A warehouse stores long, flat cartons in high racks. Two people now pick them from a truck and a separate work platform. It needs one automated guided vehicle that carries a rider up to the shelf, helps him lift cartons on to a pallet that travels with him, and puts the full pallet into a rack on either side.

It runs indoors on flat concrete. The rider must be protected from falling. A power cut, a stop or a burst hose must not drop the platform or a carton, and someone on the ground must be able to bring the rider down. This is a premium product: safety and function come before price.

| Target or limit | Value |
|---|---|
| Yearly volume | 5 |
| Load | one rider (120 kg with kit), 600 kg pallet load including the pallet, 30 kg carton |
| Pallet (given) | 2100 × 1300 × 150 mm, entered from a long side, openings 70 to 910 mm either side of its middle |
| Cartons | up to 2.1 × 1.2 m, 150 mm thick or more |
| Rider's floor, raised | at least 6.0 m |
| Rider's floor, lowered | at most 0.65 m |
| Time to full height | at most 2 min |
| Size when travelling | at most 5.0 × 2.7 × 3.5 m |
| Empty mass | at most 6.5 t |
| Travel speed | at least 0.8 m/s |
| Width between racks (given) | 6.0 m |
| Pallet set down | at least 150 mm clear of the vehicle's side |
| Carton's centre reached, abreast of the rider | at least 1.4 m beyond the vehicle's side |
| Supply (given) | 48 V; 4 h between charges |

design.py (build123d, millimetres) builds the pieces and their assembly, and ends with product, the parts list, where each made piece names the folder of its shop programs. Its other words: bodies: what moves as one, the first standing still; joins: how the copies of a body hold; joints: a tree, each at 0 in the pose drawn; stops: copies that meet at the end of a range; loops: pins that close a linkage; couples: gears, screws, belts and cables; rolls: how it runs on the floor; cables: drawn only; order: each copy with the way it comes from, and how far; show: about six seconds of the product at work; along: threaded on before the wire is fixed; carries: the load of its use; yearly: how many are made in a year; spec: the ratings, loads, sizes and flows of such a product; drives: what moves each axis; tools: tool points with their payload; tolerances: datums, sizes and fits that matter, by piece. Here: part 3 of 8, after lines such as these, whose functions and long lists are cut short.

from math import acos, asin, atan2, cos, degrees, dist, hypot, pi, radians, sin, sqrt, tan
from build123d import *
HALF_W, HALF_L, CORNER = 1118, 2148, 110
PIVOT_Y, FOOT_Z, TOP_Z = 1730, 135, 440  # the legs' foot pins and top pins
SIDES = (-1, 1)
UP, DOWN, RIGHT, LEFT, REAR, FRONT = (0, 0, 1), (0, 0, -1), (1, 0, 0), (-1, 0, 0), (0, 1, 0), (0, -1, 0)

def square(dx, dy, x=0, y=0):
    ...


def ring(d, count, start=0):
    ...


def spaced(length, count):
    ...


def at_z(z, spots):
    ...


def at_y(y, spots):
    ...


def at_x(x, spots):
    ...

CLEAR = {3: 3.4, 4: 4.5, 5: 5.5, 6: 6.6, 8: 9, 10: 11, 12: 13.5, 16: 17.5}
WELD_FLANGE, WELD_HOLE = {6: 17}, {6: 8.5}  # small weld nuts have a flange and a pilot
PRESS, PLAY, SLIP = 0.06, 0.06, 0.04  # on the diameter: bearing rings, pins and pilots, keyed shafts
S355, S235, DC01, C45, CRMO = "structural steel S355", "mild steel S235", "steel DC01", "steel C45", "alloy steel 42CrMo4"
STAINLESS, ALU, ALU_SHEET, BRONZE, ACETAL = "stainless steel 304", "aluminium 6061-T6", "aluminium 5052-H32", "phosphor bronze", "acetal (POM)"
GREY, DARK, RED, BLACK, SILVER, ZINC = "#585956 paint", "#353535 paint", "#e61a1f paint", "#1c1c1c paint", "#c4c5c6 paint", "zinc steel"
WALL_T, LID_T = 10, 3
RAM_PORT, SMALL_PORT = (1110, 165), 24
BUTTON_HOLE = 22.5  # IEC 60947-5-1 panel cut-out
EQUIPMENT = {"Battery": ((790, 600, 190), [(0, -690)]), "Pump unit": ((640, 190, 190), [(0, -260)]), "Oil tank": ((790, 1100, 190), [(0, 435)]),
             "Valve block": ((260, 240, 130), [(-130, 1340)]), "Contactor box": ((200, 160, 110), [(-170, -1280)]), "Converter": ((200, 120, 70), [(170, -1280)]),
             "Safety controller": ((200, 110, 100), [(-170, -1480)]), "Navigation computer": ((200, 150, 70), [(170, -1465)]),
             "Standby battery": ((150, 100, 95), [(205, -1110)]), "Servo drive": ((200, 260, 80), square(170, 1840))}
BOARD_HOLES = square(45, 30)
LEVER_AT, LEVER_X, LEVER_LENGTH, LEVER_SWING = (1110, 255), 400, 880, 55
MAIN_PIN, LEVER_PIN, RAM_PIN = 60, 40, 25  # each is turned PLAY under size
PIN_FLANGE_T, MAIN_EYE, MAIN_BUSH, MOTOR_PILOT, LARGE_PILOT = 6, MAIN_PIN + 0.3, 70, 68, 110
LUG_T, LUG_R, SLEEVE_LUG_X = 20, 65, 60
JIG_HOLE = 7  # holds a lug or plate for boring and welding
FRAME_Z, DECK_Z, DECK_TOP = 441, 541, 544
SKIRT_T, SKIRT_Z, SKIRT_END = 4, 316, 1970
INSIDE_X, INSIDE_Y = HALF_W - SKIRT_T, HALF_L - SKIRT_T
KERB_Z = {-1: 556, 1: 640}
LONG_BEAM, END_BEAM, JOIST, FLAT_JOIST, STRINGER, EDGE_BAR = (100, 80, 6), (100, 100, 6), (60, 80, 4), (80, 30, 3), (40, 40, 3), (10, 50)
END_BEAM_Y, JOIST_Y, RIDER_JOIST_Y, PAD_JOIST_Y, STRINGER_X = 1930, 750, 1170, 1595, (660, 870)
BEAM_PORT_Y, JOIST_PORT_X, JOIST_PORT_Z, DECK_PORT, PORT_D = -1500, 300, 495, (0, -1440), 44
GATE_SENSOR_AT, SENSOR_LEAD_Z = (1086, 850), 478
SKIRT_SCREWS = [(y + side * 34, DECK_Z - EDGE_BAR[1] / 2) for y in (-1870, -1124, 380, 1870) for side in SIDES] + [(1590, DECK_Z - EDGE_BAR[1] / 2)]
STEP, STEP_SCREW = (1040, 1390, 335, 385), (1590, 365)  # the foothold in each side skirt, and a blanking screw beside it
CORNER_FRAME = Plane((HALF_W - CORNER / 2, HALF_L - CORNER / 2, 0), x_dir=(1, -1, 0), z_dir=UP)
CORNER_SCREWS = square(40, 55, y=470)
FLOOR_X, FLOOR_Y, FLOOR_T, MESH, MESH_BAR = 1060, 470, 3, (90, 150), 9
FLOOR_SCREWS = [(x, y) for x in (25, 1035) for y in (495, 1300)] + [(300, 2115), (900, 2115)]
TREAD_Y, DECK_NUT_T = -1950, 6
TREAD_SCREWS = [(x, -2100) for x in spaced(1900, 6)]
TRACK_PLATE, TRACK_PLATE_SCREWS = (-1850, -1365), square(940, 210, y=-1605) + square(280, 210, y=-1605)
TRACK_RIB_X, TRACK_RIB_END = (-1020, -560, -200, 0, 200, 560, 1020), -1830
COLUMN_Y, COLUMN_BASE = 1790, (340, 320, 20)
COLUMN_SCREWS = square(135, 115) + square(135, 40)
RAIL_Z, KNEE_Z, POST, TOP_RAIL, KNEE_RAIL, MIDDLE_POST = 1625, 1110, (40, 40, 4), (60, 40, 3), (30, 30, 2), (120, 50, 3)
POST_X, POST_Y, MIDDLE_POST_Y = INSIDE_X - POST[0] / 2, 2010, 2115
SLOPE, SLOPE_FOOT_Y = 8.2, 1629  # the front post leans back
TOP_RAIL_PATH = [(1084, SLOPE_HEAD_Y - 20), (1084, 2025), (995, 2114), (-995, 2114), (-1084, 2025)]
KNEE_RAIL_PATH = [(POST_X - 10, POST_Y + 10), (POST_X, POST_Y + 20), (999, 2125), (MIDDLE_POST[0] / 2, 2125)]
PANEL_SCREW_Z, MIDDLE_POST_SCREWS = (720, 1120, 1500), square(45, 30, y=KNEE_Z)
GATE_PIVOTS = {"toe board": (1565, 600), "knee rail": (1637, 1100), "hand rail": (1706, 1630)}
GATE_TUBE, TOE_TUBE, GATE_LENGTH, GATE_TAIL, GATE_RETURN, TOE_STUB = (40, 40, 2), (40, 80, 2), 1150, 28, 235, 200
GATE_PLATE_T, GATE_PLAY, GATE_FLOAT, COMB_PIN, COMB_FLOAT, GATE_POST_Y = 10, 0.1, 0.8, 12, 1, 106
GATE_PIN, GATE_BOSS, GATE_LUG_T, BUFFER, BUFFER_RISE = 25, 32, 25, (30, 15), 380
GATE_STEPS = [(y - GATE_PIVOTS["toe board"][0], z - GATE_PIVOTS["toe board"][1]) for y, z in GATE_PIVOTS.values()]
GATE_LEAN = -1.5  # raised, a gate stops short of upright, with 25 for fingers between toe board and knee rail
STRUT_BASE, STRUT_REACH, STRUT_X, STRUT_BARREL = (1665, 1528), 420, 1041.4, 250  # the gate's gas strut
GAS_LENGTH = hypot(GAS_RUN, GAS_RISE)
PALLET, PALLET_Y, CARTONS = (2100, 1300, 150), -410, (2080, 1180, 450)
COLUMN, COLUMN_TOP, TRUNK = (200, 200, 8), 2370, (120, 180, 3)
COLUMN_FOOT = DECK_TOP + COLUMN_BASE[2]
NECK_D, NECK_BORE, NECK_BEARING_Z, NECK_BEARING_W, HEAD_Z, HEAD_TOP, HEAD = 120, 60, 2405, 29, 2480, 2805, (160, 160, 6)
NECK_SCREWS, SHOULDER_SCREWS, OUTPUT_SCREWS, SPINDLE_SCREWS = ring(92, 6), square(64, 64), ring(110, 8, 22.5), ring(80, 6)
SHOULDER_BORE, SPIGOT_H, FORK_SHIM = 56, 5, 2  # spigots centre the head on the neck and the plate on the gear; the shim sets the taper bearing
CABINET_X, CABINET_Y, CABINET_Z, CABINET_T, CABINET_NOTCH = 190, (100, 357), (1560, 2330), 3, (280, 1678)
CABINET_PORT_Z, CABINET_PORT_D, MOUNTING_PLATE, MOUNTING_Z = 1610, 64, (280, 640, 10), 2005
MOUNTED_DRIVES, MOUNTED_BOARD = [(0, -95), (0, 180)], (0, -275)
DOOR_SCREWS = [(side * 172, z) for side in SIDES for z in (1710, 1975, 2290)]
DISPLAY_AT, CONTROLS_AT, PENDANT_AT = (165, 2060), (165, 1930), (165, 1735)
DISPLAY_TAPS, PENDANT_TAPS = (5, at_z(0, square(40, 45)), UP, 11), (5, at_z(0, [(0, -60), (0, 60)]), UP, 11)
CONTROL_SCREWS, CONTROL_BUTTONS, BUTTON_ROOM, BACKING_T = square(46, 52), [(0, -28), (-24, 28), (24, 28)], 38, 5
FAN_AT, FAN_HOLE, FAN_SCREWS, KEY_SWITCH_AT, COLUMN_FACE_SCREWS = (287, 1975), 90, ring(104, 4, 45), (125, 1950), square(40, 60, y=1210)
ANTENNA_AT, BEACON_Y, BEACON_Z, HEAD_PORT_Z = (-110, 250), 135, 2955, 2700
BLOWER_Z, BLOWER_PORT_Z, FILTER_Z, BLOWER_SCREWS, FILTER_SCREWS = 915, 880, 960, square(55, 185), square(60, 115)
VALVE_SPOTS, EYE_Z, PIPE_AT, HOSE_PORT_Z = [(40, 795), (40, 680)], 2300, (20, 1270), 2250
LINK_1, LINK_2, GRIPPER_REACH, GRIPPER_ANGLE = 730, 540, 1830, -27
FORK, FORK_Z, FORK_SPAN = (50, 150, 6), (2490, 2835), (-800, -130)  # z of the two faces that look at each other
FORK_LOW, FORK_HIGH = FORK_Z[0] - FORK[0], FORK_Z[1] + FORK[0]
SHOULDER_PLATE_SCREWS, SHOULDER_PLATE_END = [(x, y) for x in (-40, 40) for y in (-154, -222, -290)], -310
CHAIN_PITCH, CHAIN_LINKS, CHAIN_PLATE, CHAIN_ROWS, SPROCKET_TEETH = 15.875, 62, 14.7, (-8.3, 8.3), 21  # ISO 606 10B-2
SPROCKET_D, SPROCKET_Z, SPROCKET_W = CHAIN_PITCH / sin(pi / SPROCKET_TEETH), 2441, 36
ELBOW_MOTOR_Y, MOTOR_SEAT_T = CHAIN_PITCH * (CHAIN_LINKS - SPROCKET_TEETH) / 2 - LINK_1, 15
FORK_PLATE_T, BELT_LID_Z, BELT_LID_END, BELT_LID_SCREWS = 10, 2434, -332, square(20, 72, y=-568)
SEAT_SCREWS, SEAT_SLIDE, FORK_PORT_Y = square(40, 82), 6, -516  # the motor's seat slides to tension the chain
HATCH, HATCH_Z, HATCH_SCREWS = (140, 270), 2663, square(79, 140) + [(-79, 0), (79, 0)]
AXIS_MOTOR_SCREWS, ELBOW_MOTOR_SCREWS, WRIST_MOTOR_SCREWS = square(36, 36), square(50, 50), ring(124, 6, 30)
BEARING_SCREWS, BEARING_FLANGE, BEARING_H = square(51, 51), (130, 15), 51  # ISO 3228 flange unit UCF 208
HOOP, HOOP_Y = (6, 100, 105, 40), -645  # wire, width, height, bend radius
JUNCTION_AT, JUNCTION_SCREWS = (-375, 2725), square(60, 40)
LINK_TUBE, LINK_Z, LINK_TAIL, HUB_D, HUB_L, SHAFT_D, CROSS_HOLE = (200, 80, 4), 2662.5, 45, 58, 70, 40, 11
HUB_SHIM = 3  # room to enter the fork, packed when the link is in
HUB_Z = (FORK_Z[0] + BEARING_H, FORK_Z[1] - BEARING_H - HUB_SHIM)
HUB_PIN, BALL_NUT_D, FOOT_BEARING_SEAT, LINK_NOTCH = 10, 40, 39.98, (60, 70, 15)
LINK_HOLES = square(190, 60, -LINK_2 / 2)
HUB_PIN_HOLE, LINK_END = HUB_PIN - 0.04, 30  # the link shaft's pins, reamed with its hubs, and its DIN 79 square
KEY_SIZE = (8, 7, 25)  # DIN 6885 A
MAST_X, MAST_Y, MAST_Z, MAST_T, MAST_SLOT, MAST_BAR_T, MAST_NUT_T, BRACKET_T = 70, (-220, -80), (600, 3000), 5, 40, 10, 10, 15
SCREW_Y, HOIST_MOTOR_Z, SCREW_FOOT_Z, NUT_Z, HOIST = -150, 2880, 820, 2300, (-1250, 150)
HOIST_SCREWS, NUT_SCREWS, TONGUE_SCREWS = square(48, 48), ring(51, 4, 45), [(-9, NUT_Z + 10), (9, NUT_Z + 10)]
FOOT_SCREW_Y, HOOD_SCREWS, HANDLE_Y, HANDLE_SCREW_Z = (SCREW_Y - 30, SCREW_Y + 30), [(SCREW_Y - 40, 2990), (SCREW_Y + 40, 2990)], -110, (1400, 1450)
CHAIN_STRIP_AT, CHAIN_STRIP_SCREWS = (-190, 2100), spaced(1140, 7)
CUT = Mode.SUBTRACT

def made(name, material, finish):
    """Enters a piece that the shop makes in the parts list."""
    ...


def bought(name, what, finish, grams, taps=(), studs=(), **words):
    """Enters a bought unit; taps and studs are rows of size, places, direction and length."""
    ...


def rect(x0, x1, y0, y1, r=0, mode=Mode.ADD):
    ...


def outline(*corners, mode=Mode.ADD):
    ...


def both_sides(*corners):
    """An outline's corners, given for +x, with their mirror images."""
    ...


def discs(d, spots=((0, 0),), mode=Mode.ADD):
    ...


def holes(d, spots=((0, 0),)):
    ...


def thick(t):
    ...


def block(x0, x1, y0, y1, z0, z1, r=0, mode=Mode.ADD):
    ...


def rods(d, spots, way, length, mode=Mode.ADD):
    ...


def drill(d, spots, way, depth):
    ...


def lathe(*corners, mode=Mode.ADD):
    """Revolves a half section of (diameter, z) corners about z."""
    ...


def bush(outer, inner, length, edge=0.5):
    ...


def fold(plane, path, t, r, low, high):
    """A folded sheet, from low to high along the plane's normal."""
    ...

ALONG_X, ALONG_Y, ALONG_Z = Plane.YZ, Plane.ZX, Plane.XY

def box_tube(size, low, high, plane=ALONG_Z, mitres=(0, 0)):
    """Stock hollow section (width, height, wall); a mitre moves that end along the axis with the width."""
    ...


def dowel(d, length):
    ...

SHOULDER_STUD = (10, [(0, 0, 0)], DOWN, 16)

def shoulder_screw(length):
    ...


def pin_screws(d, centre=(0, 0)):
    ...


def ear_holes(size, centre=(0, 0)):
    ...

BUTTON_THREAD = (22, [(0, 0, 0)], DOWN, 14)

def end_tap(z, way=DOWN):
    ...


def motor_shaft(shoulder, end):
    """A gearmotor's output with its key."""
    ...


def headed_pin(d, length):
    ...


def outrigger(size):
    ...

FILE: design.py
@made("Outer joist", S355, GREY)
def make_outer_joist():
    return outrigger(JOIST)


@made("Flat joist", S355, GREY)
def make_flat_joist():
    return outrigger(FLAT_JOIST)


@made("Stringer", S355, GREY)
def make_stringer():
    with BuildPart() as stringer:
        box_tube(STRINGER, JOIST_Y + JOIST[0] / 2, END_BEAM_Y, ALONG_Y)
    return stringer.part


@made("Edge bar", S355, GREY)
def make_edge_bar():
    with BuildPart() as bar:
        with BuildSketch():
            rect(-END_BEAM_Y, END_BEAM_Y, DECK_Z - EDGE_BAR[1], DECK_Z)
            holes(8, SKIRT_SCREWS)
        thick(EDGE_BAR[0])
    return bar.part


@made("Column pad", S355, GREY)
def make_column_pad():
    half = LEVER_X - LONG_BEAM[1] / 2
    with BuildPart() as pad:
        with BuildSketch():
            rect(-half, half, PAD_JOIST_Y + JOIST[0] / 2 - COLUMN_Y, END_BEAM_Y - COLUMN_Y)
            holes(16, COLUMN_SCREWS)
            holes(80)
        thick(20)
    return pad.part


@made("Deck lug", S355, GREY)
def make_deck_lug():
    with BuildPart() as lug:
        with BuildSketch():
            outline((PIVOT_Y + 20, TOP_Z - LUG_R + 4), (END_BEAM_Y, FRAME_Z), (END_BEAM_Y, DECK_Z), (PIVOT_Y - 40, DECK_Z), (PIVOT_Y - LUG_R + 3, TOP_Z + 15))
            discs(2 * LUG_R, [(PIVOT_Y, TOP_Z)])
            holes(MAIN_EYE, [(PIVOT_Y, TOP_Z)])
            holes(8, pin_screws(MAIN_PIN, (PIVOT_Y, TOP_Z)))
        thick(LUG_T)
    return lug.part


def deck_end(sy, start, half=INSIDE_X - 1):
    end, cut = INSIDE_Y - 1, CORNER - 2
    outline(*both_sides((half, sy * start), (half, sy * (end - cut)), (half - cut, sy * end)))


@made("Middle deck", S235, DARK)
def make_middle_deck():
    with BuildPart() as deck:
        with BuildSketch():
            Rectangle(2 * INSIDE_X - 2, 2 * JOIST_Y)
            holes(CLEAR[6], [(side * x, y) for x, y in FLOOR_SCREWS if y < JOIST_Y for side in SIDES])
        thick(DECK_TOP - DECK_Z)
    return deck.part


@made("Rear deck", S235, BLACK)
def make_rear_deck():
    with BuildPart() as deck:
        with BuildSketch():
            deck_end(1, JOIST_Y)
            holes(CLEAR[6], [(side * x, y) for x, y in FLOOR_SCREWS if y > JOIST_Y for side in SIDES])
            holes(18.5, [(side * GATE_SENSOR_AT[0], GATE_SENSOR_AT[1]) for side in SIDES])
            holes(20, [(x, COLUMN_Y + y) for x, y in COLUMN_SCREWS])
            holes(80, [(0, COLUMN_Y)])
        thick(DECK_TOP - DECK_Z)
    return deck.part


@made("Front deck", S235, DARK)
def make_front_deck():
    with BuildPart() as deck:
        with BuildSketch():
            deck_end(-1, JOIST_Y)
            holes(CLEAR[6], TREAD_SCREWS + TRACK_PLATE_SCREWS)
            holes(PORT_D, [DECK_PORT])
        thick(DECK_TOP - DECK_Z)
    return deck.part


@made("Deck nut plate", S235, DARK)
def make_deck_nut_plate():
    with BuildPart() as plate:
        with BuildSketch():
            RectangleRounded(44, 44, 4)
            holes(5)
        thick(DECK_NUT_T)
    return plate.part


@made("Side skirt", S235, GREY)
def make_side_skirt():
    with BuildPart() as skirt:
        with BuildSketch():
            rect(-SKIRT_END, SKIRT_END, SKIRT_Z, DECK_TOP)
            rect(-SKIRT_END, -1120, DECK_TOP, KERB_Z[-1])
            rect(*STEP, 20, CUT)
            holes(CLEAR[8] + 1, SKIRT_SCREWS)
            holes(5, [STEP_SCREW])
        thick(SKIRT_T)
    return skirt.part


@made("Step lip", S235, GREY)
def make_step_lip():
    with BuildPart() as lip:
        with BuildSketch():
            rect(-7, 7, STEP[0] + 20, STEP[1] - 20)
        thick(SKIRT_T)
    return lip.part

def end_skirt(sy):
    x, y, cut = HALF_W - SKIRT_T / 2, HALF_L - SKIRT_T / 2, CORNER - SKIRT_T / 2 * (2 - sqrt(2))
    with BuildPart() as skirt:
        fold(Plane.XY, both_sides((x, SKIRT_END), (x, y - cut), (x - cut, y)), SKIRT_T, SKIRT_T, SKIRT_Z, KERB_Z[sy])
        with BuildSketch(Plane.XZ.offset(-HALF_L)):
            rect(-455, 455, SKIRT_Z - 20, 365, 12)
        extrude(amount=SKIRT_T, mode=CUT)
        if sy < 0:
            for side in SIDES:
                drill(WELD_HOLE[6], [(side * p.X, p.Y, p.Z) for p in map(CORNER_FRAME.from_local_coords, at_y(0, CORNER_SCREWS))], (-side, -1, 0), SKIRT_T)
    return skirt.part


@made("Front skirt", S235, GREY)
def make_front_skirt():
    return end_skirt(-1)


@made("Rear skirt", S235, GREY)
def make_rear_skirt():
    return end_skirt(1)


@made("Corner plate", DC01, GREY)
def make_corner_plate():
    with BuildPart() as plate:
        with BuildSketch():
            rect(-70, 70, SKIRT_Z, KERB_Z[-1], 4)
            holes(CLEAR[6], CORNER_SCREWS)
        thick(2)
    return plate.part


@made("Floor mesh", ALU_SHEET, "#6b6b6b paint")
def make_floor_mesh():
    (px, py), end, border = MESH, INSIDE_Y - 4, 40
    base_x, base_y = COLUMN_BASE[0] / 2 + 3, COLUMN_BASE[1] / 2 + 3
    shrink = 1 - MESH_BAR * hypot(px, py) / (px * py)
    spots = [(i * px / 2 + 36, FLOOR_Y + j * py / 2 + 35) for i in range(1, 23) for j in range(1, 22) if (i + j) % 2 == 0]
    clear = lambda x, y: x + y < 3040 and not (x < base_x + border + 15 and y > COLUMN_Y - base_y - 2 * border)
    with BuildPart() as panel:
        with BuildSketch(Plane.XY.offset(-FLOOR_T / 2)):
            outline((2, FLOOR_Y), (FLOOR_X, FLOOR_Y), (FLOOR_X, end - 60), (FLOOR_X - 60, end), (2, end))
            rect(0, base_x, COLUMN_Y - base_y, COLUMN_Y + base_y, mode=CUT)
            rect(0, MIDDLE_POST[0] / 2 + 3, MIDDLE_POST_Y - 28, end, mode=CUT)
            holes(CLEAR[6], FLOOR_SCREWS)
            with Locations(*[spot for spot in spots if clear(*spot) and min(dist(spot, screw) for screw in FLOOR_SCREWS) > 60]):
                outline((shrink * px / 2, 0), (0, shrink * py / 2), (-shrink * px / 2, 0), (0, -shrink * py / 2), mode=CUT)
        extrude(amount=FLOOR_T)
    return panel.part


@made("Tread plate", ALU_SHEET, "aluminium")
def make_tread_plate():
    with BuildPart() as plate:
        with BuildSketch():
            deck_end(-1, -TREAD_Y)
            holes(CLEAR[6], TREAD_SCREWS)
        thick(FLOOR_T)
    return plate.part


@made("Track plate", ALU_SHEET, "aluminium")
def make_track_plate():
    with BuildPart() as plate:
        with BuildSketch():
            rect(-FLOOR_X, FLOOR_X, *TRACK_PLATE, 6)
            holes(CLEAR[6], TRACK_PLATE_SCREWS)
            holes(PORT_D + 12, [DECK_PORT])
        thick(FLOOR_T)
    return plate.part


@made("Track rib", S355, GREY)
def make_track_rib():  # ties the outer track to the end beam
    with BuildPart() as rib:
        with BuildSketch():
            outline((-END_BEAM_Y, DECK_Z), (-END_BEAM_Y, DECK_Z - 80), (TRACK_RIB_END, DECK_Z - 15), (TRACK_RIB_END, DECK_Z))
        thick(WALL_T)
    return rib.part


# ---------------------------------------------------------------- Guard and gates

def mitred(size, path, k):
    """One length of a frame that follows the path, mitred to its neighbours."""
    ways = [degrees(atan2(b[1] - a[1], b[0] - a[0])) % 360 for a, b in zip(path, path[1:])]
    half_turn = lambda i: (ways[i + 1] - ways[i]) / 2 if 0 <= i < len(ways) - 1 else 0
    with BuildPart() as tube:
        box_tube(size, 0, dist(path[k], path[k + 1]), mitres=(half_turn(k - 1), -half_turn(k)))
    return tube.part


@made("Side rail", S235, GREY)
def make_side_rail():
    return mitred(TOP_RAIL, TOP_RAIL_PATH, 0)


@made("Corner rail", S235, GREY)
def make_corner_rail():
    return mitred(TOP_RAIL, TOP_RAIL_PATH, 1)


@made("Back rail", S235, GREY)
def make_back_rail():
    return mitred(TOP_RAIL, TOP_RAIL_PATH, 2)


@made("Knee corner", S235, GREY)
def make_knee_corner():
    return mitred(KNEE_RAIL, KNEE_RAIL_PATH, 1)


@made("Knee rail", S235, GREY)
def make_knee_rail():
    return mitred(KNEE_RAIL, KNEE_RAIL_PATH, 2)


@made("Corner post", S235, GREY)
def make_corner_post():
    with BuildPart() as post:
        box_tube(POST, DECK_TOP, RAIL_Z)
        drill(4, [(POST[0] / 2, 0, z) for z in PANEL_SCREW_Z], LEFT, POST[2])
    return post.part


@made("Sloping post", S235, GREY)
def make_sloping_post():
    run = lambda z: (z - DECK_TOP) / cos(radians(SLOPE))
    with BuildPart() as post:
        box_tube(POST, 0, run(RAIL_Z), mitres=(SLOPE, SLOPE))
        drill(4, [(0, POST[1] / 2, run(z)) for z in PANEL_SCREW_Z], FRONT, POST[1])
    return post.part


@made("Middle post", S235, GREY)
def make_middle_post():
    with BuildPart() as post:
        box_tube(MIDDLE_POST, DECK_TOP, RAIL_Z)
        drill(5, at_y(MIDDLE_POST[1] / 2, MIDDLE_POST_SCREWS), FRONT, MIDDLE_POST[2])
    return post.part


@made("Guard gusset", S235, GREY)
def make_guard_gusset():
    with BuildPart() as gusset:
        with BuildSketch():
            outline((3, 1290), (25, 1290), (140, RAIL_Z - 25), (140, RAIL_Z), (3, RAIL_Z))
        thick(6)
    return gusset.part


def on_slope(z):
    return SLOPE_FOOT_Y + (z - DECK_TOP) * tan(radians(SLOPE))


PANEL_SCREWS = [(y, z) for z in PANEL_SCREW_Z for y in (POST_Y, on_slope(z))]


@made("Guard panel", DC01, GREY)
def make_guard_panel():
    low, high, step, back = DECK_TOP + 2, RAIL_Z + TOP_RAIL[1], KERB_Z[1] + 2, POST_Y + POST[1] / 2
    with BuildPart() as panel:
        with BuildSketch():
            outline((on_slope(low) - 20, low), (SKIRT_END - 2, low), (SKIRT_END - 2, step), (back, step), (back, high), (on_slope(high) - 20, high))
            holes(CLEAR[5], PANEL_SCREWS)
        thick(3)
    return panel.part


@made("Gate lug", S355, GREY)
def make_gate_lug():
    with BuildPart() as lug:
        with BuildSketch():
            outline((-10, -25), (45, -50), (80, -50), (84, -10), (52, -10), (15, 22))
            discs(56)
            holes(GATE_PIN)
        thick(GATE_LUG_T)
    return lug.part


@made("Gate pin", CRMO, ZINC)
def make_gate_pin():
    return headed_pin(GATE_PIN, GATE_LUG_T + GATE_TUBE[0] + 2 * GATE_FLOAT)


BUFFER_STUD = (8, [(0, 0, 0)], DOWN, 12)


@made("Buffer seat", S235, GREY)
def make_buffer_seat():  # about the raised knee rail's pivot
    (y, z), slant, face = GATE_PIVOTS["knee rail"], radians(SLOPE - GATE_LEAN), GATE_TUBE[1] / 2 + BUFFER[1]
    on_post = lambda rise: (((on_slope(z) - y) * cos(radians(SLOPE)) - POST[1] / 2 + rise * sin(slant)) / cos(slant), rise)
    with BuildPart() as seat:
        with BuildSketch():
            outline((face, BUFFER_RISE - 14), on_post(BUFFER_RISE - 20), on_post(BUFFER_RISE + 20), (face, BUFFER_RISE + 14))
        thick(20)
        drill(8, [(face, BUFFER_RISE, 0)], RIGHT, 20)
    return seat.part


def buffer(d, h):
    with BuildPart() as pad:
        lathe((0, 0), (d, 0), (d, h - 3), (d - 6, h), (0, h))
        rods(*BUFFER_STUD)
    return pad.part


@bought("Gate buffer", "rubber buffer 30 x 15 with M8 stud", "black rubber", 25, studs=[BUFFER_STUD])
def make_gate_buffer():
    return buffer(*BUFFER)


@made("Strut lug", S235, GREY)
def make_strut_lug():
    y, z = STRUT_BASE
    with BuildPart() as lug:
        with BuildSketch():
            outline((y, z - 20), (on_slope(z - 28) + 12, z - 28), (on_slope(z + 28) + 12, z + 28), (y, z + 20))
            discs(40, [STRUT_BASE])
            holes(10, [STRUT_BASE])
        thick(GATE_LUG_T)
    return lug.part


@made("Strut block", S235, RED)
def make_strut_block():
    with BuildPart() as lug:
        with BuildSketch():
            RectangleRounded(50, 30, 5)
            holes(10)
        thick(GATE_LUG_T)
    return lug.part


GAS_STRUT = "damped gas strut 1100 N, 150 stroke, with 250 N of friction that holds it in any position"


def strut_eye(y):
    rods(24, [(-7, y, 0)], RIGHT, 14)
    drill(COMB_PIN + GATE_PLAY, [(-7, y, 0)], RIGHT, 14)


@bought("Strut rod", GAS_STRUT, "chrome", 330)
def make_strut_rod():
    with BuildPart() as rod:
        rods(12, [(0, 8, 0)], REAR, GAS_LENGTH - STRUT_BARREL + 50)
        strut_eye(0)
    return rod.part


@bought("Strut barrel", GAS_STRUT, BLACK, 480)
def make_strut_barrel():
    with BuildPart() as barrel:
        rods(28, [(0, GAS_LENGTH - STRUT_BARREL, 0)], REAR, STRUT_BARREL - 34)
        rods(12, [(0, GAS_LENGTH - 8, 0)], FRONT, 28)
        strut_eye(GAS_LENGTH)
        drill(12.2, [(0, GAS_LENGTH - STRUT_BARREL, 0)], REAR, STRUT_BARREL - 44)
    return barrel.part


SENSOR_THREAD = (18, [(0, 0, 0)], DOWN, 38)


@bought("Gate sensor", "inductive safety sensor M18 24 V, 8 mm range", "stainless steel", 60, studs=[SENSOR_THREAD])
def make_gate_sensor():
    with BuildPart() as sensor:
        lathe((0, -38), (18, -38), (18, 0), (26, 0), (26, 4), (17, 4), (17, 12), (0, 12))
    return sensor.part


@bought("Sensor nut", "thin nut M18x1", "stainless steel", 8, taps=[(18, [(0, 0, 0)], DOWN, 4)])
def make_sensor_nut():
    with BuildPart() as nut:
        with BuildSketch():
            RegularPolygon(12, 6, major_radius=False)
            holes(18)
        extrude(amount=-4)
    return nut.part


def gate_arm(size):
    with BuildPart() as arm:
        box_tube(size, -GATE_TAIL, GATE_LENGTH, mitres=(0, 45))
        drill(GATE_BOSS, [(-size[0] / 2, 0, 0)], RIGHT, size[0])
    return arm.part


def gate_return(size):
    with BuildPart() as tube:
        box_tube(size, 0, GATE_RETURN, mitres=(-45, 0))
    return tube.part


def gate_plug(size):
    with BuildPart() as plug:
        with BuildSketch():
            RectangleRounded(size[0], size[1], 2 * size[2])
            holes(10)
        thick(GATE_PLATE_T)
    return plug.part


@made("Gate arm", S235, RED)
def make_gate_arm():
    return gate_arm(GATE_TUBE)


@made("Gate return", S235, RED)
def make_gate_return():
    return gate_return(GATE_TUBE)


@made("Gate plug", S235, RED)
def make_gate_plug():
    return gate_plug(GATE_TUBE)


@made("Toe arm", S235, RED)
def make_toe_arm():
    return gate_arm(TOE_TUBE)


@made("Toe return", S235, RED)
def make_toe_return():
    return gate_return(TOE_TUBE)


@made("Toe plug", S235, RED)
def make_toe_plug():
    return gate_plug(TOE_TUBE)


@made("Toe stub", S235, RED)
def make_toe_stub():
    with BuildPart() as stub:
        box_tube(TOE_TUBE, -TOE_STUB, -TOE_TUBE[0] / 2)
    return stub.part


@made("Gate boss", S235, RED)
def make_gate_boss():
    with BuildPart() as boss:
        bush(GATE_BOSS - 0.2, GATE_PIN + GATE_PLAY, GATE_TUBE[0])
    return boss.part


@made("Gate comb", S235, RED)
def make_gate_comb():
    with BuildPart() as comb:
        with BuildSketch():
            rect(GATE_POST_Y - 16, GATE_POST_Y + 16, -20, GATE_STEPS[-1][1] + 20)
            for y, z in GATE_STEPS:
                rect(y, GATE_POST_Y, z - 20, z + 20)
            discs(40, GATE_STEPS)
            holes(COMB_PIN + GATE_PLAY, GATE_STEPS)
        thick(GATE_PLATE_T)
    return comb.part


@made("Gate post", S235, RED)
def make_gate_post():
    with BuildPart() as post:
        box_tube(GATE_TUBE, DECK_TOP + FLOOR_T - GATE_PIVOTS["toe board"][1], GATE_STEPS[-1][1] + 20)
    return post.part


@bought("Comb pivot", "shoulder screw ISO 7379 12 x 12, thread lock", ZINC, 35, studs=[SHOULDER_STUD])
def make_comb_pivot():
    return shoulder_screw(GATE_PLATE_T + 2 * COMB_FLOAT)


@bought("Pallet", "wooden pallet 2100 x 1300", "#b9762a paint", 45000, prop=True)
def make_pallet():
    w, l, h = PALLET
    with BuildPart() as pallet:
        for y in spaced(l - 110, 3):
            block(-w / 2, w / 2, y - 55, y + 55, 0, 22)
        for x in spaced(w - 140, 3):
            block(x - 70, x + 70, -l / 2, l / 2, h - 44, h - 22)
            for y in spaced(l - 110, 3):
                block(x - 70, x + 70, y - 55, y + 55, 22, h - 44)
        for y in spaced(l - 130, 7):
            block(-w / 2, w / 2, y - 65, y + 65, h - 22, h)
    return pallet.part


@bought("Cartons", "stack of three flat cartons", "#b98a62 paint", 90000, prop=True)
def make_cartons():
    w, l, h = CARTONS
    with BuildPart() as stack:
        for k in range(3):
            block(-w / 2, w / 2, -l / 2 + 8 * (k % 2), l / 2 - 8 * (k % 2), k * h / 3, (k + 1) * h / 3)
    return stack.part


# ---------------------------------------------------------------- Column

@made("Column base", S355, GREY)
def make_column_base():
    with BuildPart() as base:
        with BuildSketch():
            RectangleRounded(*COLUMN_BASE[:2], 20)
            holes(CLEAR[16], COLUMN_SCREWS)
            holes(80)
        thick(COLUMN_BASE[2])
    return base.part


@made("Column tube", S355, GREY)
def make_column_tube():
    x, y, wall = COLUMN[0] / 2, COLUMN[1] / 2, COLUMN[2]
    with BuildPart() as tube:
        box_tube(COLUMN, COLUMN_FOOT, COLUMN_TOP)
        drill(8, [(x, u, BLOWER_Z + v) for u, v in BLOWER_SCREWS], LEFT, wall)
        drill(8, [(-x, u, FILTER_Z + v) for u, v in FILTER_SCREWS], RIGHT, wall)
        drill(CLEAR[16], at_x(-x, VALVE_SPOTS), RIGHT, wall)
        drill(62, at_x(-x, [PIPE_AT]), RIGHT, wall)
        drill(PORT_D, [(x, *PIPE_AT), (x, 0, HOSE_PORT_Z), (x, 0, BLOWER_PORT_Z)], LEFT, wall)
        drill(44, [(x, 0, FILTER_Z)], LEFT, 2 * x)
        drill(CLEAR[16], [(0, -y, EYE_Z)], REAR, wall)
        drill(8, at_y(-y, COLUMN_FACE_SCREWS), REAR, wall)
        drill(CABINET_PORT_D, [(0, y, CABINET_PORT_Z)], FRONT, wall)
    return tube.part


@made("Trunk", S235, GREY)
def make_trunk():
    with BuildPart() as trunk:
        box_tube(TRUNK, COLUMN_FOOT, CABINET_Z[0])
    return trunk.part


@made("Column cap", S355, GREY)
def make_column_cap():
    with BuildPart() as cap:
        with BuildSketch():
            RectangleRounded(*COLUMN[:2], 2 * COLUMN[2])
            holes(NECK_BORE)
        thick(20)
    return cap.part


@made("Neck", S355, GREY)
def make_neck():
    low, seat = COLUMN_TOP + 20, NECK_BEARING_Z + NECK_BEARING_W
    with BuildPart() as neck:
        lathe((NECK_BORE, low), (140, low), (140, NECK_BEARING_Z), (NECK_D + PRESS, NECK_BEARING_Z), (NECK_D + PRESS, seat), (NECK_D - 1, seat + 2),
              (NECK_D - 1, HEAD_Z - 1), (NECK_D - 3, HEAD_Z), (MOTOR_PILOT - PLAY, HEAD_Z),
              (MOTOR_PILOT - PLAY, HEAD_Z + SPIGOT_H - 1), (MOTOR_PILOT - 2, HEAD_Z + SPIGOT_H), (NECK_BORE, HEAD_Z + SPIGOT_H))
        drill(12, at_z(HEAD_Z, NECK_SCREWS), DOWN, 28)
    return neck.part


NECK_BEARING = "taper roller bearing 32924, 120 x 165 x 29, sealed"


@bought("Neck bearing cone", NECK_BEARING, "steel", 1100)
def make_neck_bearing_cone():
    with BuildPart() as cone:
        lathe((NECK_D, 0), (146, 0), (138, NECK_BEARING_W), (NECK_D, NECK_BEARING_W))
    return cone.part


@bought("Neck bearing cup", NECK_BEARING, "steel", 700)
def make_neck_bearing_cup():
    with BuildPart() as cup:
        lathe((146.1, 0), (165, 0), (165, NECK_BEARING_W), (138.1, NECK_BEARING_W))
    return cup.part


@made("Head floor", S355, GREY)
def make_head_floor():
    with BuildPart() as plate:
        with BuildSketch():
            RectangleRounded(*HEAD[:2], 2 * HEAD[2])
            holes(MOTOR_PILOT)
            holes(CLEAR[12], NECK_SCREWS)
            holes(JIG_HOLE, square(55, 55))
        thick(20)
    return plate.part


@made("Head tube", S355, GREY)
def make_head_tube():
    with BuildPart() as tube:
        box_tube(HEAD, HEAD_Z + 20, HEAD_TOP - 15)
        drill(SMALL_PORT, [(0, HEAD[1] / 2, HEAD_PORT_Z)], FRONT, HEAD[2])
    return tube.part


@made("Head top", S355, GREY)
def make_head_top():
    with BuildPart() as plate:
        with BuildSketch():
            RectangleRounded(*HEAD[:2], 2 * HEAD[2])
            holes(LARGE_PILOT)
            holes(10, SHOULDER_SCREWS)
        thick(15)
    return plate.part


@made("Beacon cheek", S235, GREY)
def make_beacon_cheek():
    back = HEAD[1] / 2
    with BuildPart() as cheek:
        with BuildSketch():
            outline((back, 2550), (190, 2660), (190, BEACON_Z), (100, BEACON_Z), (100, 2925), (140, 2905), (140, 2800), (back, 2780))
        thick(5)
    return cheek.part


@made("Beacon shelf", S235, GREY)
def make_beacon_shelf():
    with BuildPart() as shelf:
        with BuildSketch():
            rect(-55, 55, BEACON_Y - 55, BEACON_Y + 55, 10)
            holes(BUTTON_HOLE, [(0, BEACON_Y)])
        thick(5)
    return shelf.part


@bought("Beacon", "LED beacon 24 V 6 W with sounder", "#1850b4 plastic", 350, studs=[BUTTON_THREAD])
def make_beacon():
    with BuildPart() as beacon:
        lathe((0, -14), (22, -14), (22, 0), (56, 0), (56, 24), (90, 32), (90, 60), (84, 62), (80, 122), (66, 134), (0, 136))
    return beacon.part


@bought("Antenna", "WLAN puck antenna", "black plastic", 120, studs=[BUTTON_THREAD])
def make_antenna():
    with BuildPart() as antenna:
        lathe((0, -14), (22, -14), (22, 0), (80, 0), (78, 24), (64, 32), (0, 34))
    return antenna.part


@made("Cabinet", DC01, GREY)
def make_cabinet():
    x, front, back = CABINET_X - CABINET_T / 2, CABINET_Y[0] + CABINET_T / 2, CABINET_Y[1] - CABINET_T / 2
    on_side = lambda centre, spots: [(-CABINET_X, centre[0] - u, centre[1] + v) for u, v, *_ in spots]
    with BuildPart() as case:
        fold(Plane.XY, [(-155, back), (-x, back), (-x, front), (x, front), (x, back), (155, back)], CABINET_T, CABINET_T, *CABINET_Z)
        block(-CABINET_X, CABINET_X, CABINET_NOTCH[0], CABINET_Y[1], CABINET_Z[0], CABINET_NOTCH[1], mode=CUT)
        drill(CLEAR[5], on_side(DISPLAY_AT, DISPLAY_TAPS[1]) + on_side(PENDANT_AT, PENDANT_TAPS[1]), RIGHT, CABINET_T)
        drill(20, on_side(DISPLAY_AT, [(0, 0)]) + on_side(PENDANT_AT, [(0, 0)]), RIGHT, CABINET_T)
        drill(FAN_HOLE, on_side(FAN_AT, [(0, 0)]), RIGHT, CABINET_T)
        drill(4, on_side(FAN_AT, FAN_SCREWS), RIGHT, CABINET_T)
        drill(BUTTON_ROOM, on_side(CONTROLS_AT, CONTROL_BUTTONS), RIGHT, CABINET_T)
        drill(CLEAR[6], on_side(CONTROLS_AT, CONTROL_SCREWS), RIGHT, CABINET_T)
        drill(CLEAR[6], at_y(CABINET_Y[1], DOOR_SCREWS), FRONT, CABINET_T)
        drill(CABINET_PORT_D, [(0, CABINET_Y[0], CABINET_PORT_Z)], REAR, CABINET_T)
    return case.part


@made("Cabinet floor", DC01, GREY)
def make_cabinet_floor():
    low, step, high, half = CABINET_Z[0] + CABINET_T / 2, CABINET_NOTCH[0] - CABINET_T / 2, CABINET_NOTCH[1] + CABINET_T / 2, CABINET_X - CABINET_T
    with BuildPart() as floor:
        fold(Plane.YZ, [(CABINET_Y[0] + 6, low), (step, low), (step, high), (CABINET_Y[1] - 6, high)], CABINET_T, CABINET_T, -half, half)
    return floor.part


@made("Cabinet roof", DC01, GREY)
def make_cabinet_roof():
    with BuildPart() as roof:
        with BuildSketch():
            rect(-CABINET_X, CABINET_X, *CABINET_Y, 2 * CABINET_T)
            holes(BUTTON_HOLE, [ANTENNA_AT])
        thick(CABINET_T)
    return roof.part


@made("Cabinet door", DC01, GREY)
def make_cabinet_door():
    with BuildPart() as door:
        with BuildSketch():
            rect(5 - CABINET_X, CABINET_X - 5, CABINET_NOTCH[1] + 2, CABINET_Z[1], 6)
            holes(CLEAR[6], DOOR_SCREWS)
            holes(BUTTON_HOLE, [KEY_SWITCH_AT])
            with Locations((0, 1720), (0, 2230)), GridLocations(0, 14, 1, 5):
                SlotOverall(180, 6, mode=CUT)
        thick(2)
    return door.part


@made("Mounting plate", S235, GREY)
def make_mounting_plate():
    with BuildPart() as plate:
        with BuildSketch():
            RectangleRounded(*MOUNTING_PLATE[:2], 10)
            holes(8, [hole for place in MOUNTED_DRIVES for hole in ear_holes(EQUIPMENT["Servo drive"][0], place)])
            for x, y in MOUNTED_DRIVES:
                rect(x - 70, x + 70, y - 100, y + 100, 20, CUT)
            holes(3, [(MOUNTED_BOARD[0] + x, MOUNTED_BOARD[1] + y) for x, y in BOARD_HOLES])
        thick(MOUNTING_PLATE[2])
    return plate.part


@made("Door nut strip", S235, GREY)
def make_door_nut_strip():
    (x, low), *_, (_, high) = screws = DOOR_SCREWS[3:]
    with BuildPart() as strip:
        with BuildSketch():
            rect(x - 11, x + 11, low - 15, high + 15)
            holes(5, screws)
        thick(BACKING_T)
    return strip.part


@made("Control nut plate", S235, GREY)
def make_control_nut_plate():
    with BuildPart() as plate:
        with BuildSketch():
            RectangleRounded(110, 124, 8)
            holes(BUTTON_ROOM, CONTROL_BUTTONS)
            holes(5, CONTROL_SCREWS)
        thick(BACKING_T)
    return plate.part


@made("Control plate", STAINLESS, "stainless steel")
def make_control_plate():
    with BuildPart() as plate:
        with BuildSketch():
            RectangleRounded(110, 124, 8)
            holes(BUTTON_HOLE, CONTROL_BUTTONS)
            holes(CLEAR[5], CONTROL_SCREWS)
        thick(2)
    return plate.part


@bought("Display", "operator panel 4.3 inch 24 V 5 W", "black plastic", 400, [DISPLAY_TAPS])
def make_display():
    with BuildPart() as panel:
        block(-55, 55, -60, 60, 0, 18, 8)
        block(-40, 40, -35, 42, 16.5, 18, 2, CUT)
        drill(*DISPLAY_TAPS)
    return panel.part


@bought("Pendant", "hand pendant 24 V with enabling switch, in its holster", "light grey plastic", 800, [PENDANT_TAPS])
def make_pendant():
    with BuildPart() as pendant:
        block(-42, 42, -95, 95, 0, 42, 20)
        block(-52, 52, -165, -80, 0, 56, 8)
        rods(18, at_z(42, square(18, 18, y=-10)) + [(0, 58, 42)], UP, 6)
        drill(*PENDANT_TAPS)
    return pendant.part


@bought("Filter fan", "filter fan 24 V 3 W with round grille", "light grey plastic", 260)
def make_filter_fan():
    with BuildPart() as fan:
        lathe((0, -40), (FAN_HOLE - 2, -40), (FAN_HOLE - 2, 0), (118, 0), (118, 4), (92, 4), (86, 14), (0, 14))
        for x in spaced(56, 8):
            block(x - 2, x + 2, -26, 26, 10, 14, mode=CUT)
        drill(CLEAR[4], at_z(0, FAN_SCREWS), UP, 4)
    return fan.part


@bought("Key switch", "key switch 22 mm, 24 V 2 A", "black plastic", 60, studs=[BUTTON_THREAD])
def make_key_switch():
    with BuildPart() as switch:
        lathe((0, -34), (19, -34), (19, -14), (22, -14), (22, 0), (32, 0), (32, 10), (28, 12), (0, 12))
        block(-1.2, 1.2, -5, 5, 6, 12, mode=CUT)
    return switch.part


@bought("Blower", "side channel blower 48 V 1.1 kW with controller", "#8f8a86 paint", 17000)
def make_blower():
    with BuildPart() as blower:
        block(-70, 70, -200, 200, 0, 8, 10)
        lathe((0, 8), (130, 8), (130, 35), (300, 35), (330, 48), (330, 120), (310, 122), (310, 130), (330, 132), (330, 195), (296, 210), (0, 210))
        drill(CLEAR[8], at_z(0, BLOWER_SCREWS), UP, 8)
    return blower.part


FILTER = "vacuum filter G2 with stainless inlet bend"


@bought("Vacuum filter", FILTER, DARK, 4500)
def make_vacuum_filter():
    with BuildPart() as can:
        block(-72, 72, -128, 128, 0, 8, 10)
        block(-50, 50, -40, 40, 8, 40)
        rods(190, [(70, 0, 110)], LEFT, 250)
        rods(56, [(-130, 20, 150)], UP, 170)
        drill(CLEAR[8], at_z(0, FILTER_SCREWS), UP, 8)
        drill(60, [(-PIPE_AT[0], 70, 110)], REAR, 40)
    return can.part


@bought("Inlet bend", FILTER, "stainless steel", 900)
def make_inlet_bend():
    x, top, out = -PIPE_AT[0], PIPE_AT[1] - FILTER_Z, 110
    with BuildPart() as pipe:
        with BuildLine() as way:
            FilletPolyline((x, 70, out), (x, top, out), (x, top, -14), radius=90)
        with BuildSketch(Plane((x, 70, out), z_dir=REAR)):
            Circle(30)
            holes(56)
        sweep(path=way.line)
    return pipe.part


M16_STUD = (16, [(0, 0, 0)], DOWN, 24)


@bought("Relief valve", "adjustable vacuum relief valve with silencer", "stainless steel", 700, studs=[M16_STUD])
def make_relief_valve():
    with BuildPart() as valve:
        lathe((0, -24), (16, -24), (16, 0), (36, 0), (36, 90), (84, 100), (84, 160), (50, 165), (50, 190), (0, 190))
    return valve.part


@bought("Lifting eye", "swivel lifting eye M16", "blackened steel", 600, studs=[M16_STUD])
def make_lifting_eye():
    with BuildPart() as eye:
        lathe((0, -24), (16, -24), (16, 0), (60, 0), (60, 14), (34, 26), (0, 26))
        with Locations(Plane((0, 0, 58), z_dir=RIGHT)):
            Torus(40, 10)
    return eye.part


# ---------------------------------------------------------------- Arm

SHOULDER_GEAR = "hollow-shaft servo gearmotor 48 V 750 W 4.5 N m, 400 N m out of its strain wave gear 120:1, cross-roller bearing, absolute encoder, brake 6 N m"
ELBOW_GEAR = "servo gearmotor 48 V 600 W 2.6 N m, 220 N m out of its planetary gearbox 100:1, square shaft, absolute encoder, brake 5 N m"
WRIST_GEAR = "servo gearmotor 48 V 400 W 2 N m, 150 N m out of its strain wave gear 100:1, square socket, absolute encoder, brake 4 N m, with its own controller"
AXIS_MOTOR = "servo gearmotor 48 V 400 W, 110 N m out of its planetary gearbox 100:1, absolute encoder, brake 2 N m"
HOIST_MOTOR = "bevel servo gearmotor 48 V 750 W, 9 N m out of its gearbox 4:1, absolute encoder, brake 5 N m"
WORM_MOTOR = "servo motor 48 V 100 W with self-locking worm gear 300:1, encoder and controller"
BALL_SCREW, RAIL = "ball screw 25 x 20 with machined ends", "profile rail guide size 25, 2090 long, with two blocks"
FLANGE_BEARING, OUTPUT_TOP = "sealed four-bolt flange bearing UCF 208, 40 bore, with locking screws", FORK_HIGH + FORK_SHIM - HEAD_TOP
OUTPUT_TAPS = (10, at_z(OUTPUT_TOP, OUTPUT_SCREWS), DOWN, 20)


@bought("Shoulder motor", SHOULDER_GEAR, "aluminium", 11000)
def make_shoulder_motor():
    with BuildPart() as case:
        block(-80, 80, -80, 80, 0, 12, 12)
        lathe((0, -170), (104, -170), (104, -16), (LARGE_PILOT - PLAY, -15), (LARGE_PILOT - PLAY, 0), (160, 0), (160, 55), (0, 55))
        drill(CLEAR[10], at_z(0, SHOULDER_SCREWS), UP, 12)
        drill(120.2, [(0, 0, 20)], UP, 40)
        drill(SHOULDER_BORE, [(0, 0, -170)], UP, 200)
    return case.part


@bought("Shoulder output", SHOULDER_GEAR, "steel", 3800, [OUTPUT_TAPS])
def make_shoulder_output():
    pilot, top = MAIN_BUSH - PLAY, OUTPUT_TOP + SPIGOT_H
    with BuildPart() as output:
        lathe((SHOULDER_BORE, 20.1), (120, 20.1), (120, 55.1), (140, 55.1), (140, OUTPUT_TOP), (pilot, OUTPUT_TOP), (pilot, top - 1), (pilot - 2, top), (SHOULDER_BORE, top))
        drill(*OUTPUT_TAPS)
    return output.part


@made("Neck housing", S355, RED)
def make_neck_housing():
    seat = NECK_BEARING_Z + NECK_BEARING_W
    with BuildPart() as housing_ring:
        lathe((167, 2400), (198, 2400), (200, 2401), (200, 2449), (198, 2450), (150, 2450), (150, seat), (165 - PRESS, seat), (165 - PRESS, 2401))
    return housing_ring.part


@made("Link foot", S355, RED)
def make_link_foot():
    with BuildPart() as plate:
        with BuildSketch():
            outline(*both_sides((FORK[1] / 2, -330), (120, -50), (120, 50), (45, 330)))
            fillet(vertices(), 30)
            holes(200.4)
        thick(20)
    return plate.part


@made("Lower fork", S355, RED)
def make_lower_fork():
    with BuildPart() as plate:
        with BuildSketch():
            rect(-FORK[1] / 2, FORK[1] / 2, *FORK_SPAN)
            holes(44, [(0, -LINK_1)])
            holes(56, [(0, ELBOW_MOTOR_Y)])
            holes(12, [(x, y - LINK_1) for x, y in BEARING_SCREWS])
            holes(10, [(x, ELBOW_MOTOR_Y + y) for x, y in SEAT_SCREWS])
        thick(FORK_PLATE_T)
    return plate.part


@made("Fork strip", S355, RED)
def make_fork_strip():
    (front, rear), top = FORK_SPAN, FORK_Z[0] - FORK_PLATE_T
    with BuildPart() as strip:
        with BuildSketch():
            outline((front, BELT_LID_Z), (BELT_LID_END, BELT_LID_Z), (BELT_LID_END, FORK_LOW), (rear, FORK_LOW), (rear, top), (front, top))
        thick(FORK[2])
    return strip.part


@made("Lid block", S355, RED)
def make_lid_block():  # stands inside the chain
    with BuildPart() as post:
        with BuildSketch():
            rect(-32, 32, BELT_LID_Z, FORK_Z[0] - FORK_PLATE_T)
        thick(12)
        drill(5, [(x, BELT_LID_Z, 0) for x, _ in BELT_LID_SCREWS[:2]], REAR, 14)
    return post.part


@made("Belt lid", DC01, RED)
def make_belt_lid():
    with BuildPart() as lid:
        with BuildSketch():
            rect(-FORK[1] / 2, FORK[1] / 2, FORK_SPAN[0], BELT_LID_END - 1, 3)
            holes(CLEAR[5], BELT_LID_SCREWS)
        thick(2)
    return lid.part


@made("Bearing nut plate", S355, RED)
def make_bearing_nut_plate():
    with BuildPart() as plate:
        with BuildSketch():
            rect(-63, 63, FORK_SPAN[0] + LINK_1, 68, 4)
            holes(44)
            holes(12, BEARING_SCREWS)
        thick(FORK_PLATE_T)
    return plate.part


@made("Shoulder nut plate", S355, RED)
def make_shoulder_nut_plate():
    with BuildPart() as plate:
        with BuildSketch():
            rect(-56, 56, SHOULDER_PLATE_END, FORK_SPAN[1], 4)
            holes(12, SHOULDER_PLATE_SCREWS)
        thick(FORK_PLATE_T)
    return plate.part

@made("Upper fork", S355, RED)
def make_upper_fork():
    top = FORK[0] / 2
    with BuildPart() as tube:
        box_tube(FORK, *FORK_SPAN, ALONG_Y)
        drill(44, [(0, -LINK_1, top)], DOWN, FORK[0])
        drill(18, [(x, ELBOW_MOTOR_Y + y, top) for x, y in ELBOW_MOTOR_SCREWS + SEAT_SCREWS], DOWN, FORK[0])  # for the key
        drill(PORT_D, [(0, FORK_PORT_Y, top)], DOWN, FORK[0])
        drill(HOOP[0] + 0.2, [(side * HOOP[1] / 2, HOOP_Y, top) for side in SIDES], DOWN, FORK[2])
        drill(CLEAR[12], [(x, y - LINK_1, -top) for x, y in BEARING_SCREWS], UP, FORK[2])
        drill(CLEAR[12], at_z(top, SHOULDER_PLATE_SCREWS), DOWN, FORK[2])
    return tube.part


def link_shell(sx):
    x = FORK[1] / 2 - 2
    with BuildPart() as shell:
        fold(Plane.XY, [(sx * x, FORK_SPAN[1]), (sx * x, -500), (sx * 30, -618), (0, -618)], 4, 4, *FORK_Z)
        if sx < 0:
            drill(CLEAR[5], [(-x - 2, JUNCTION_AT[0] + y, JUNCTION_AT[1] + z) for y, z in JUNCTION_SCREWS], RIGHT, 4)
            drill(50, [(-x + 2, -566, 2690)], (118, x - 30, 0), 40)
        else:
            with BuildSketch(Plane.YZ.offset(x - 2)):
                with Locations((ELBOW_MOTOR_Y, HATCH_Z)):
                    RectangleRounded(*HATCH, 25)
                discs(4, [(ELBOW_MOTOR_Y + y, HATCH_Z + z) for y, z in HATCH_SCREWS])
            extrude(amount=4, mode=CUT)
    return shell.part


@made("Link hatch", DC01, RED)
def make_link_hatch():  # the elbow's motor comes out here
    with BuildPart() as hatch:
        with BuildSketch():
            RectangleRounded(HATCH[0] + 36, HATCH[1] + 30, 8)
            holes(CLEAR[4], HATCH_SCREWS)
        thick(2)
    return hatch.part


@made("Link shell right", S355, RED)
def make_link_shell_right():
    return link_shell(-1)


@made("Link shell left", S355, RED)
def make_link_shell_left():
    return link_shell(1)


@made("Motor seat", S355, ZINC)
def make_motor_seat():
    with BuildPart() as seat:
        with BuildSketch():
            RectangleRounded(124, 204, 8)
            with Locations(*SEAT_SCREWS):
                SlotCenterToCenter(2 * SEAT_SLIDE, CLEAR[10], rotation=90, mode=CUT)
            holes(MOTOR_PILOT)
            holes(8, ELBOW_MOTOR_SCREWS)
        thick(MOTOR_SEAT_T)
    return seat.part


@made("Shoulder plate", S355, RED)
def make_shoulder_plate():
    with BuildPart() as plate:
        with BuildSketch():
            rect(-60, 60, SHOULDER_PLATE_END, 0, 12)
            discs(150)
            holes(MAIN_BUSH)
            holes(CLEAR[10], OUTPUT_SCREWS)
            holes(CLEAR[12], SHOULDER_PLATE_SCREWS)
        thick(15)
    return plate.part


@made("Fork shim", STAINLESS, "stainless steel")
def make_fork_shim():  # its thickness is chosen so that the neck's bearing stands without play
    with BuildPart() as shim:
        with BuildSketch():
            rect(-60, 60, SHOULDER_PLATE_END, FORK_SPAN[1], 12)
            holes(CLEAR[12], SHOULDER_PLATE_SCREWS)
        thick(FORK_SHIM)
    return shim.part


@made("Hose hoop", S235, SILVER)
def make_hose_hoop():
    d, w, h, r = HOOP
    with BuildPart() as hoop:
        with BuildLine() as way:
            FilletPolyline((-w / 2, 0, 0), (-w / 2, 0, h), (w / 2, 0, h), (w / 2, 0, 0), radius=r)
        with BuildSketch():
            discs(d, [(-w / 2, 0)])
        sweep(path=way.line)
    return hoop.part


JUNCTION_TAPS = (5, at_z(0, JUNCTION_SCREWS), UP, 10)


@bought("Junction box", "distribution box for motor, brake and encoder plugs", "grey plastic", 300, [JUNCTION_TAPS])
def make_junction_box():
    with BuildPart() as box:
        block(-75, 75, -52, 52, 0, 24, 6)
        drill(*JUNCTION_TAPS)
    return box.part


@bought("Axis motor", AXIS_MOTOR, "aluminium", 4600)
def make_axis_motor():
    with BuildPart() as case:
        block(-45, 45, -45, 45, -10, 0, 6)
        lathe((0, -200), (60, -200), (60, -178), (76, -176), (76, 0), (MOTOR_PILOT - PLAY, 0), (MOTOR_PILOT - PLAY, 4), (0, 4))
        drill(CLEAR[6], at_z(0, AXIS_MOTOR_SCREWS), DOWN, 10)
        drill(25.2, [(0, 0, 4)], DOWN, 30)
    return case.part


@bought("Axis shaft", AXIS_MOTOR, "steel", 300, [end_tap(61)])
def make_axis_shaft():
    return motor_shaft(28, 61)


def square_end(low, high):
    """Mills a round shaft to its square."""
    with BuildSketch(Plane.XY.offset(low)) as flats:
        Rectangle(2 * SHAFT_D, 2 * SHAFT_D)
        Rectangle(LINK_END - SLIP, LINK_END - SLIP, mode=CUT)
    extrude(flats.sketch, amount=high - low, mode=CUT)


@bought("Elbow motor", ELBOW_GEAR, "aluminium", 9500)
def make_elbow_motor():
    with BuildPart() as case:
        block(-62, 62, -62, 62, -10, 0, 6)
        lathe((0, -200), (80, -200), (80, -100), (120, -100), (120, 0), (MOTOR_PILOT - PLAY, 0), (MOTOR_PILOT - PLAY, 4), (0, 4))
        drill(CLEAR[8], at_z(0, ELBOW_MOTOR_SCREWS), DOWN, 10)
        drill(SHAFT_D + 0.2, [(0, 0, 4)], DOWN, 30)
    return case.part


ELBOW_SHAFT_END = FORK_Z[0] + MOTOR_SEAT_T - SPROCKET_Z - 1


@bought("Elbow output", ELBOW_GEAR, "steel", 700, [end_tap(ELBOW_SHAFT_END)])
def make_elbow_output():
    with BuildPart() as shaft:
        rods(SHAFT_D, [(0, 0, -25.9)], UP, ELBOW_SHAFT_END + 25.9)
        square_end(ELBOW_SHAFT_END + 1 - SPROCKET_W, ELBOW_SHAFT_END)
        drill(*end_tap(ELBOW_SHAFT_END))
    return shaft.part


@bought("Sprocket", "steel duplex sprocket 10B-2, 21 teeth, hardened, square bore 30", "steel", 1750)
def make_sprocket():
    with BuildPart() as wheel:
        for z in CHAIN_ROWS:
            with BuildSketch(Plane.XY.offset(SPROCKET_W / 2 + z)):
                discs(SPROCKET_D + 6)
                holes(10.4, ring(SPROCKET_D, SPROCKET_TEETH))
            thick(9)
        rods(SPROCKET_D - CHAIN_PLATE, [(0, 0, 0)], UP, SPROCKET_W)
        block(-LINK_END / 2, LINK_END / 2, -LINK_END / 2, LINK_END / 2, 0, SPROCKET_W, mode=CUT)
    return wheel.part


@bought("Elbow chain", "roller chain 10B-2, 62 links, with connecting link", "blackened steel", 1850)
def make_elbow_chain():
    run = LINK_1 + ELBOW_MOTOR_Y
    with BuildPart() as chain:
        with BuildSketch():
            SlotCenterToCenter(run, SPROCKET_D + CHAIN_PLATE, rotation=90)
            SlotCenterToCenter(run, SPROCKET_D - CHAIN_PLATE, rotation=90, mode=CUT)
        thick(SPROCKET_W - 2)
        for z in CHAIN_ROWS:
            with BuildSketch(Plane.XY.offset(z)):
                SlotCenterToCenter(run, SPROCKET_D + 7, rotation=90)
            extrude(amount=4.8, both=True, mode=CUT)
    return chain.part


@bought("Bearing housing", FLANGE_BEARING, "#8c8c88 paint", 1300)
def make_bearing_housing():
    w, t = BEARING_FLANGE
    with BuildPart() as case:
        block(-w / 2, w / 2, -w / 2, w / 2, 0, t, 14)
        lathe((0, t), (110, t), (98, 36), (0, 36))
        drill(53.2, [(0, 0, 0)], UP, 36)
        drill(80.2, [(0, 0, 9.9)], UP, 21.2)
        drill(14, at_z(0, BEARING_SCREWS), UP, t)
    return case.part


@bought("Bearing insert", FLANGE_BEARING, "steel", 640)
def make_bearing_insert():
    with BuildPart() as insert:
        lathe((SHAFT_D, 2), (53, 2), (53, 10), (80, 10), (80, 31), (53, 31), (53, BEARING_H), (SHAFT_D, BEARING_H))
    return insert.part


@bought("Hub shim", "shim rings DIN 988 40 x 50, packed to suit, 3 nominal", "steel", 17)
def make_hub_shim():
    with BuildPart() as shim:
        bush(50, SHAFT_D + 0.2, HUB_SHIM, 0.2)
    return shim.part


def keyway(d, z):
    with BuildSketch(Plane.YZ.offset(d / 2 - 4)) as slot:
        with Locations((0, z)):
            SlotOverall(KEY_SIZE[2], KEY_SIZE[0], rotation=90)
    extrude(slot.sketch, amount=5, mode=CUT)


@made("Link shaft", C45, "steel")
def make_link_shaft():
    low, top, d = SPROCKET_Z + 1, FORK_Z[1] - 3, SHAFT_D - SLIP
    with BuildPart() as shaft:
        lathe((0, low), (d - 2, low), (d, low + 1), (d, top - 1), (d - 2, top), (0, top))
        square_end(low, SPROCKET_Z + SPROCKET_W)
        drill(*end_tap(low, UP))
        drill(HUB_PIN_HOLE, [(-d, 0, HUB_Z[0] + CROSS_HOLE), (-d, 0, HUB_Z[1] - CROSS_HOLE)], RIGHT, 2 * d)
    return shaft.part


@bought("Key", "parallel key DIN 6885 A 8 x 7 x 25", "steel", 10)
def make_key():
    with BuildPart() as key:
        with BuildSketch(Plane.YZ):
            SlotOverall(KEY_SIZE[2], KEY_SIZE[0] + 0.02, rotation=90)
        extrude(amount=KEY_SIZE[1])
    return key.part


@bought("Hub pin", "ISO2338 10x55", "steel", 34)
def make_hub_pin():
    return dowel(HUB_PIN, 55)


@made("Link tube", S355, RED)
def make_link_tube():
    with BuildPart() as tube:
        box_tube(LINK_TUBE, -LINK_2 - LINK_TAIL, LINK_TAIL, ALONG_Y)
        drill(HUB_D, [(0, y, -LINK_TUBE[0] / 2) for y in (0, -LINK_2)], UP, LINK_TUBE[0])
        drill(CLEAR[6], at_x(-LINK_TUBE[1] / 2, LINK_HOLES), RIGHT, LINK_TUBE[1])  # hold it on the mill
        with BuildSketch(Plane.YZ):
            for y in (LINK_TAIL, -LINK_2 - LINK_TAIL):
                rect(y - LINK_NOTCH[0], y + LINK_NOTCH[0], -LINK_NOTCH[1] / 2, LINK_NOTCH[1] / 2, LINK_NOTCH[2])
        extrude(amount=LINK_TUBE[1], both=True, mode=CUT)
    return tube.part


@made("Link hub", S355, RED)
def make_link_hub():
    with BuildPart() as hub:
        bush(HUB_D - 0.2, SHAFT_D, HUB_L, 1)
        drill(HUB_PIN_HOLE, [(0, -HUB_D, CROSS_HOLE - HUB_L / 2)], REAR, 2 * HUB_D)
    return hub.part


@bought("Wrist motor", WRIST_GEAR, BLACK, 5600)
def make_wrist_motor():
    with BuildPart() as case:
        lathe((0, -130), (100, -130), (108, -126), (108, -10), (140, -10), (140, 0), (0, 0))
        drill(CLEAR[8], at_z(0, WRIST_MOTOR_SCREWS), DOWN, 10)
        drill(60.2, [(0, 0, 0)], DOWN, 42)
    return case.part


@bought("Wrist output", WRIST_GEAR, "steel", 650)
def make_wrist_output():
    with BuildPart() as socket:
        rods(60, [(0, 0, -0.5)], DOWN, 41.4)
        block(-LINK_END / 2, LINK_END / 2, -LINK_END / 2, LINK_END / 2, -36, 0, mode=CUT)
    return socket.part


@made("Mast", S235, GREY)
def make_mast():
    x, back = MAST_X - MAST_T / 2, MAST_Y[1] - MAST_T / 2
    with BuildPart() as mast:
        fold(Plane.XY, [(-x, MAST_Y[0]), (-x, back), (x, back), (x, MAST_Y[0])], MAST_T, MAST_T, *MAST_Z)
        drill(92, [(-MAST_X, SCREW_Y, HOIST_MOTOR_Z)], RIGHT, MAST_T)
        drill(CLEAR[8], [(-MAST_X, SCREW_Y + y, HOIST_MOTOR_Z + z) for y, z in HOIST_SCREWS], RIGHT, MAST_T)
        drill(CLEAR[8], [(-MAST_X, HANDLE_Y, z) for z in HANDLE_SCREW_Z], RIGHT, 2 * MAST_X)
        drill(5, at_x(-MAST_X, HOOD_SCREWS), RIGHT, MAST_T)
        drill(5, [(-MAST_X, CHAIN_STRIP_AT[0], CHAIN_STRIP_AT[1] + z) for z in CHAIN_STRIP_SCREWS], RIGHT, MAST_T)
        drill(CLEAR[6] + 0.9, [(-MAST_X, y, SCREW_FOOT_Z) for y in FOOT_SCREW_Y], RIGHT, 2 * MAST_X)
    return mast.part


@made("Hoist nut plate", S355, GREY)
def make_hoist_nut_plate():
    with BuildPart() as plate:
        with BuildSketch():
            RectangleRounded(116, 130, 6)
            holes(92)
            holes(8, HOIST_SCREWS)
        thick(MAST_NUT_T)
    return plate.part
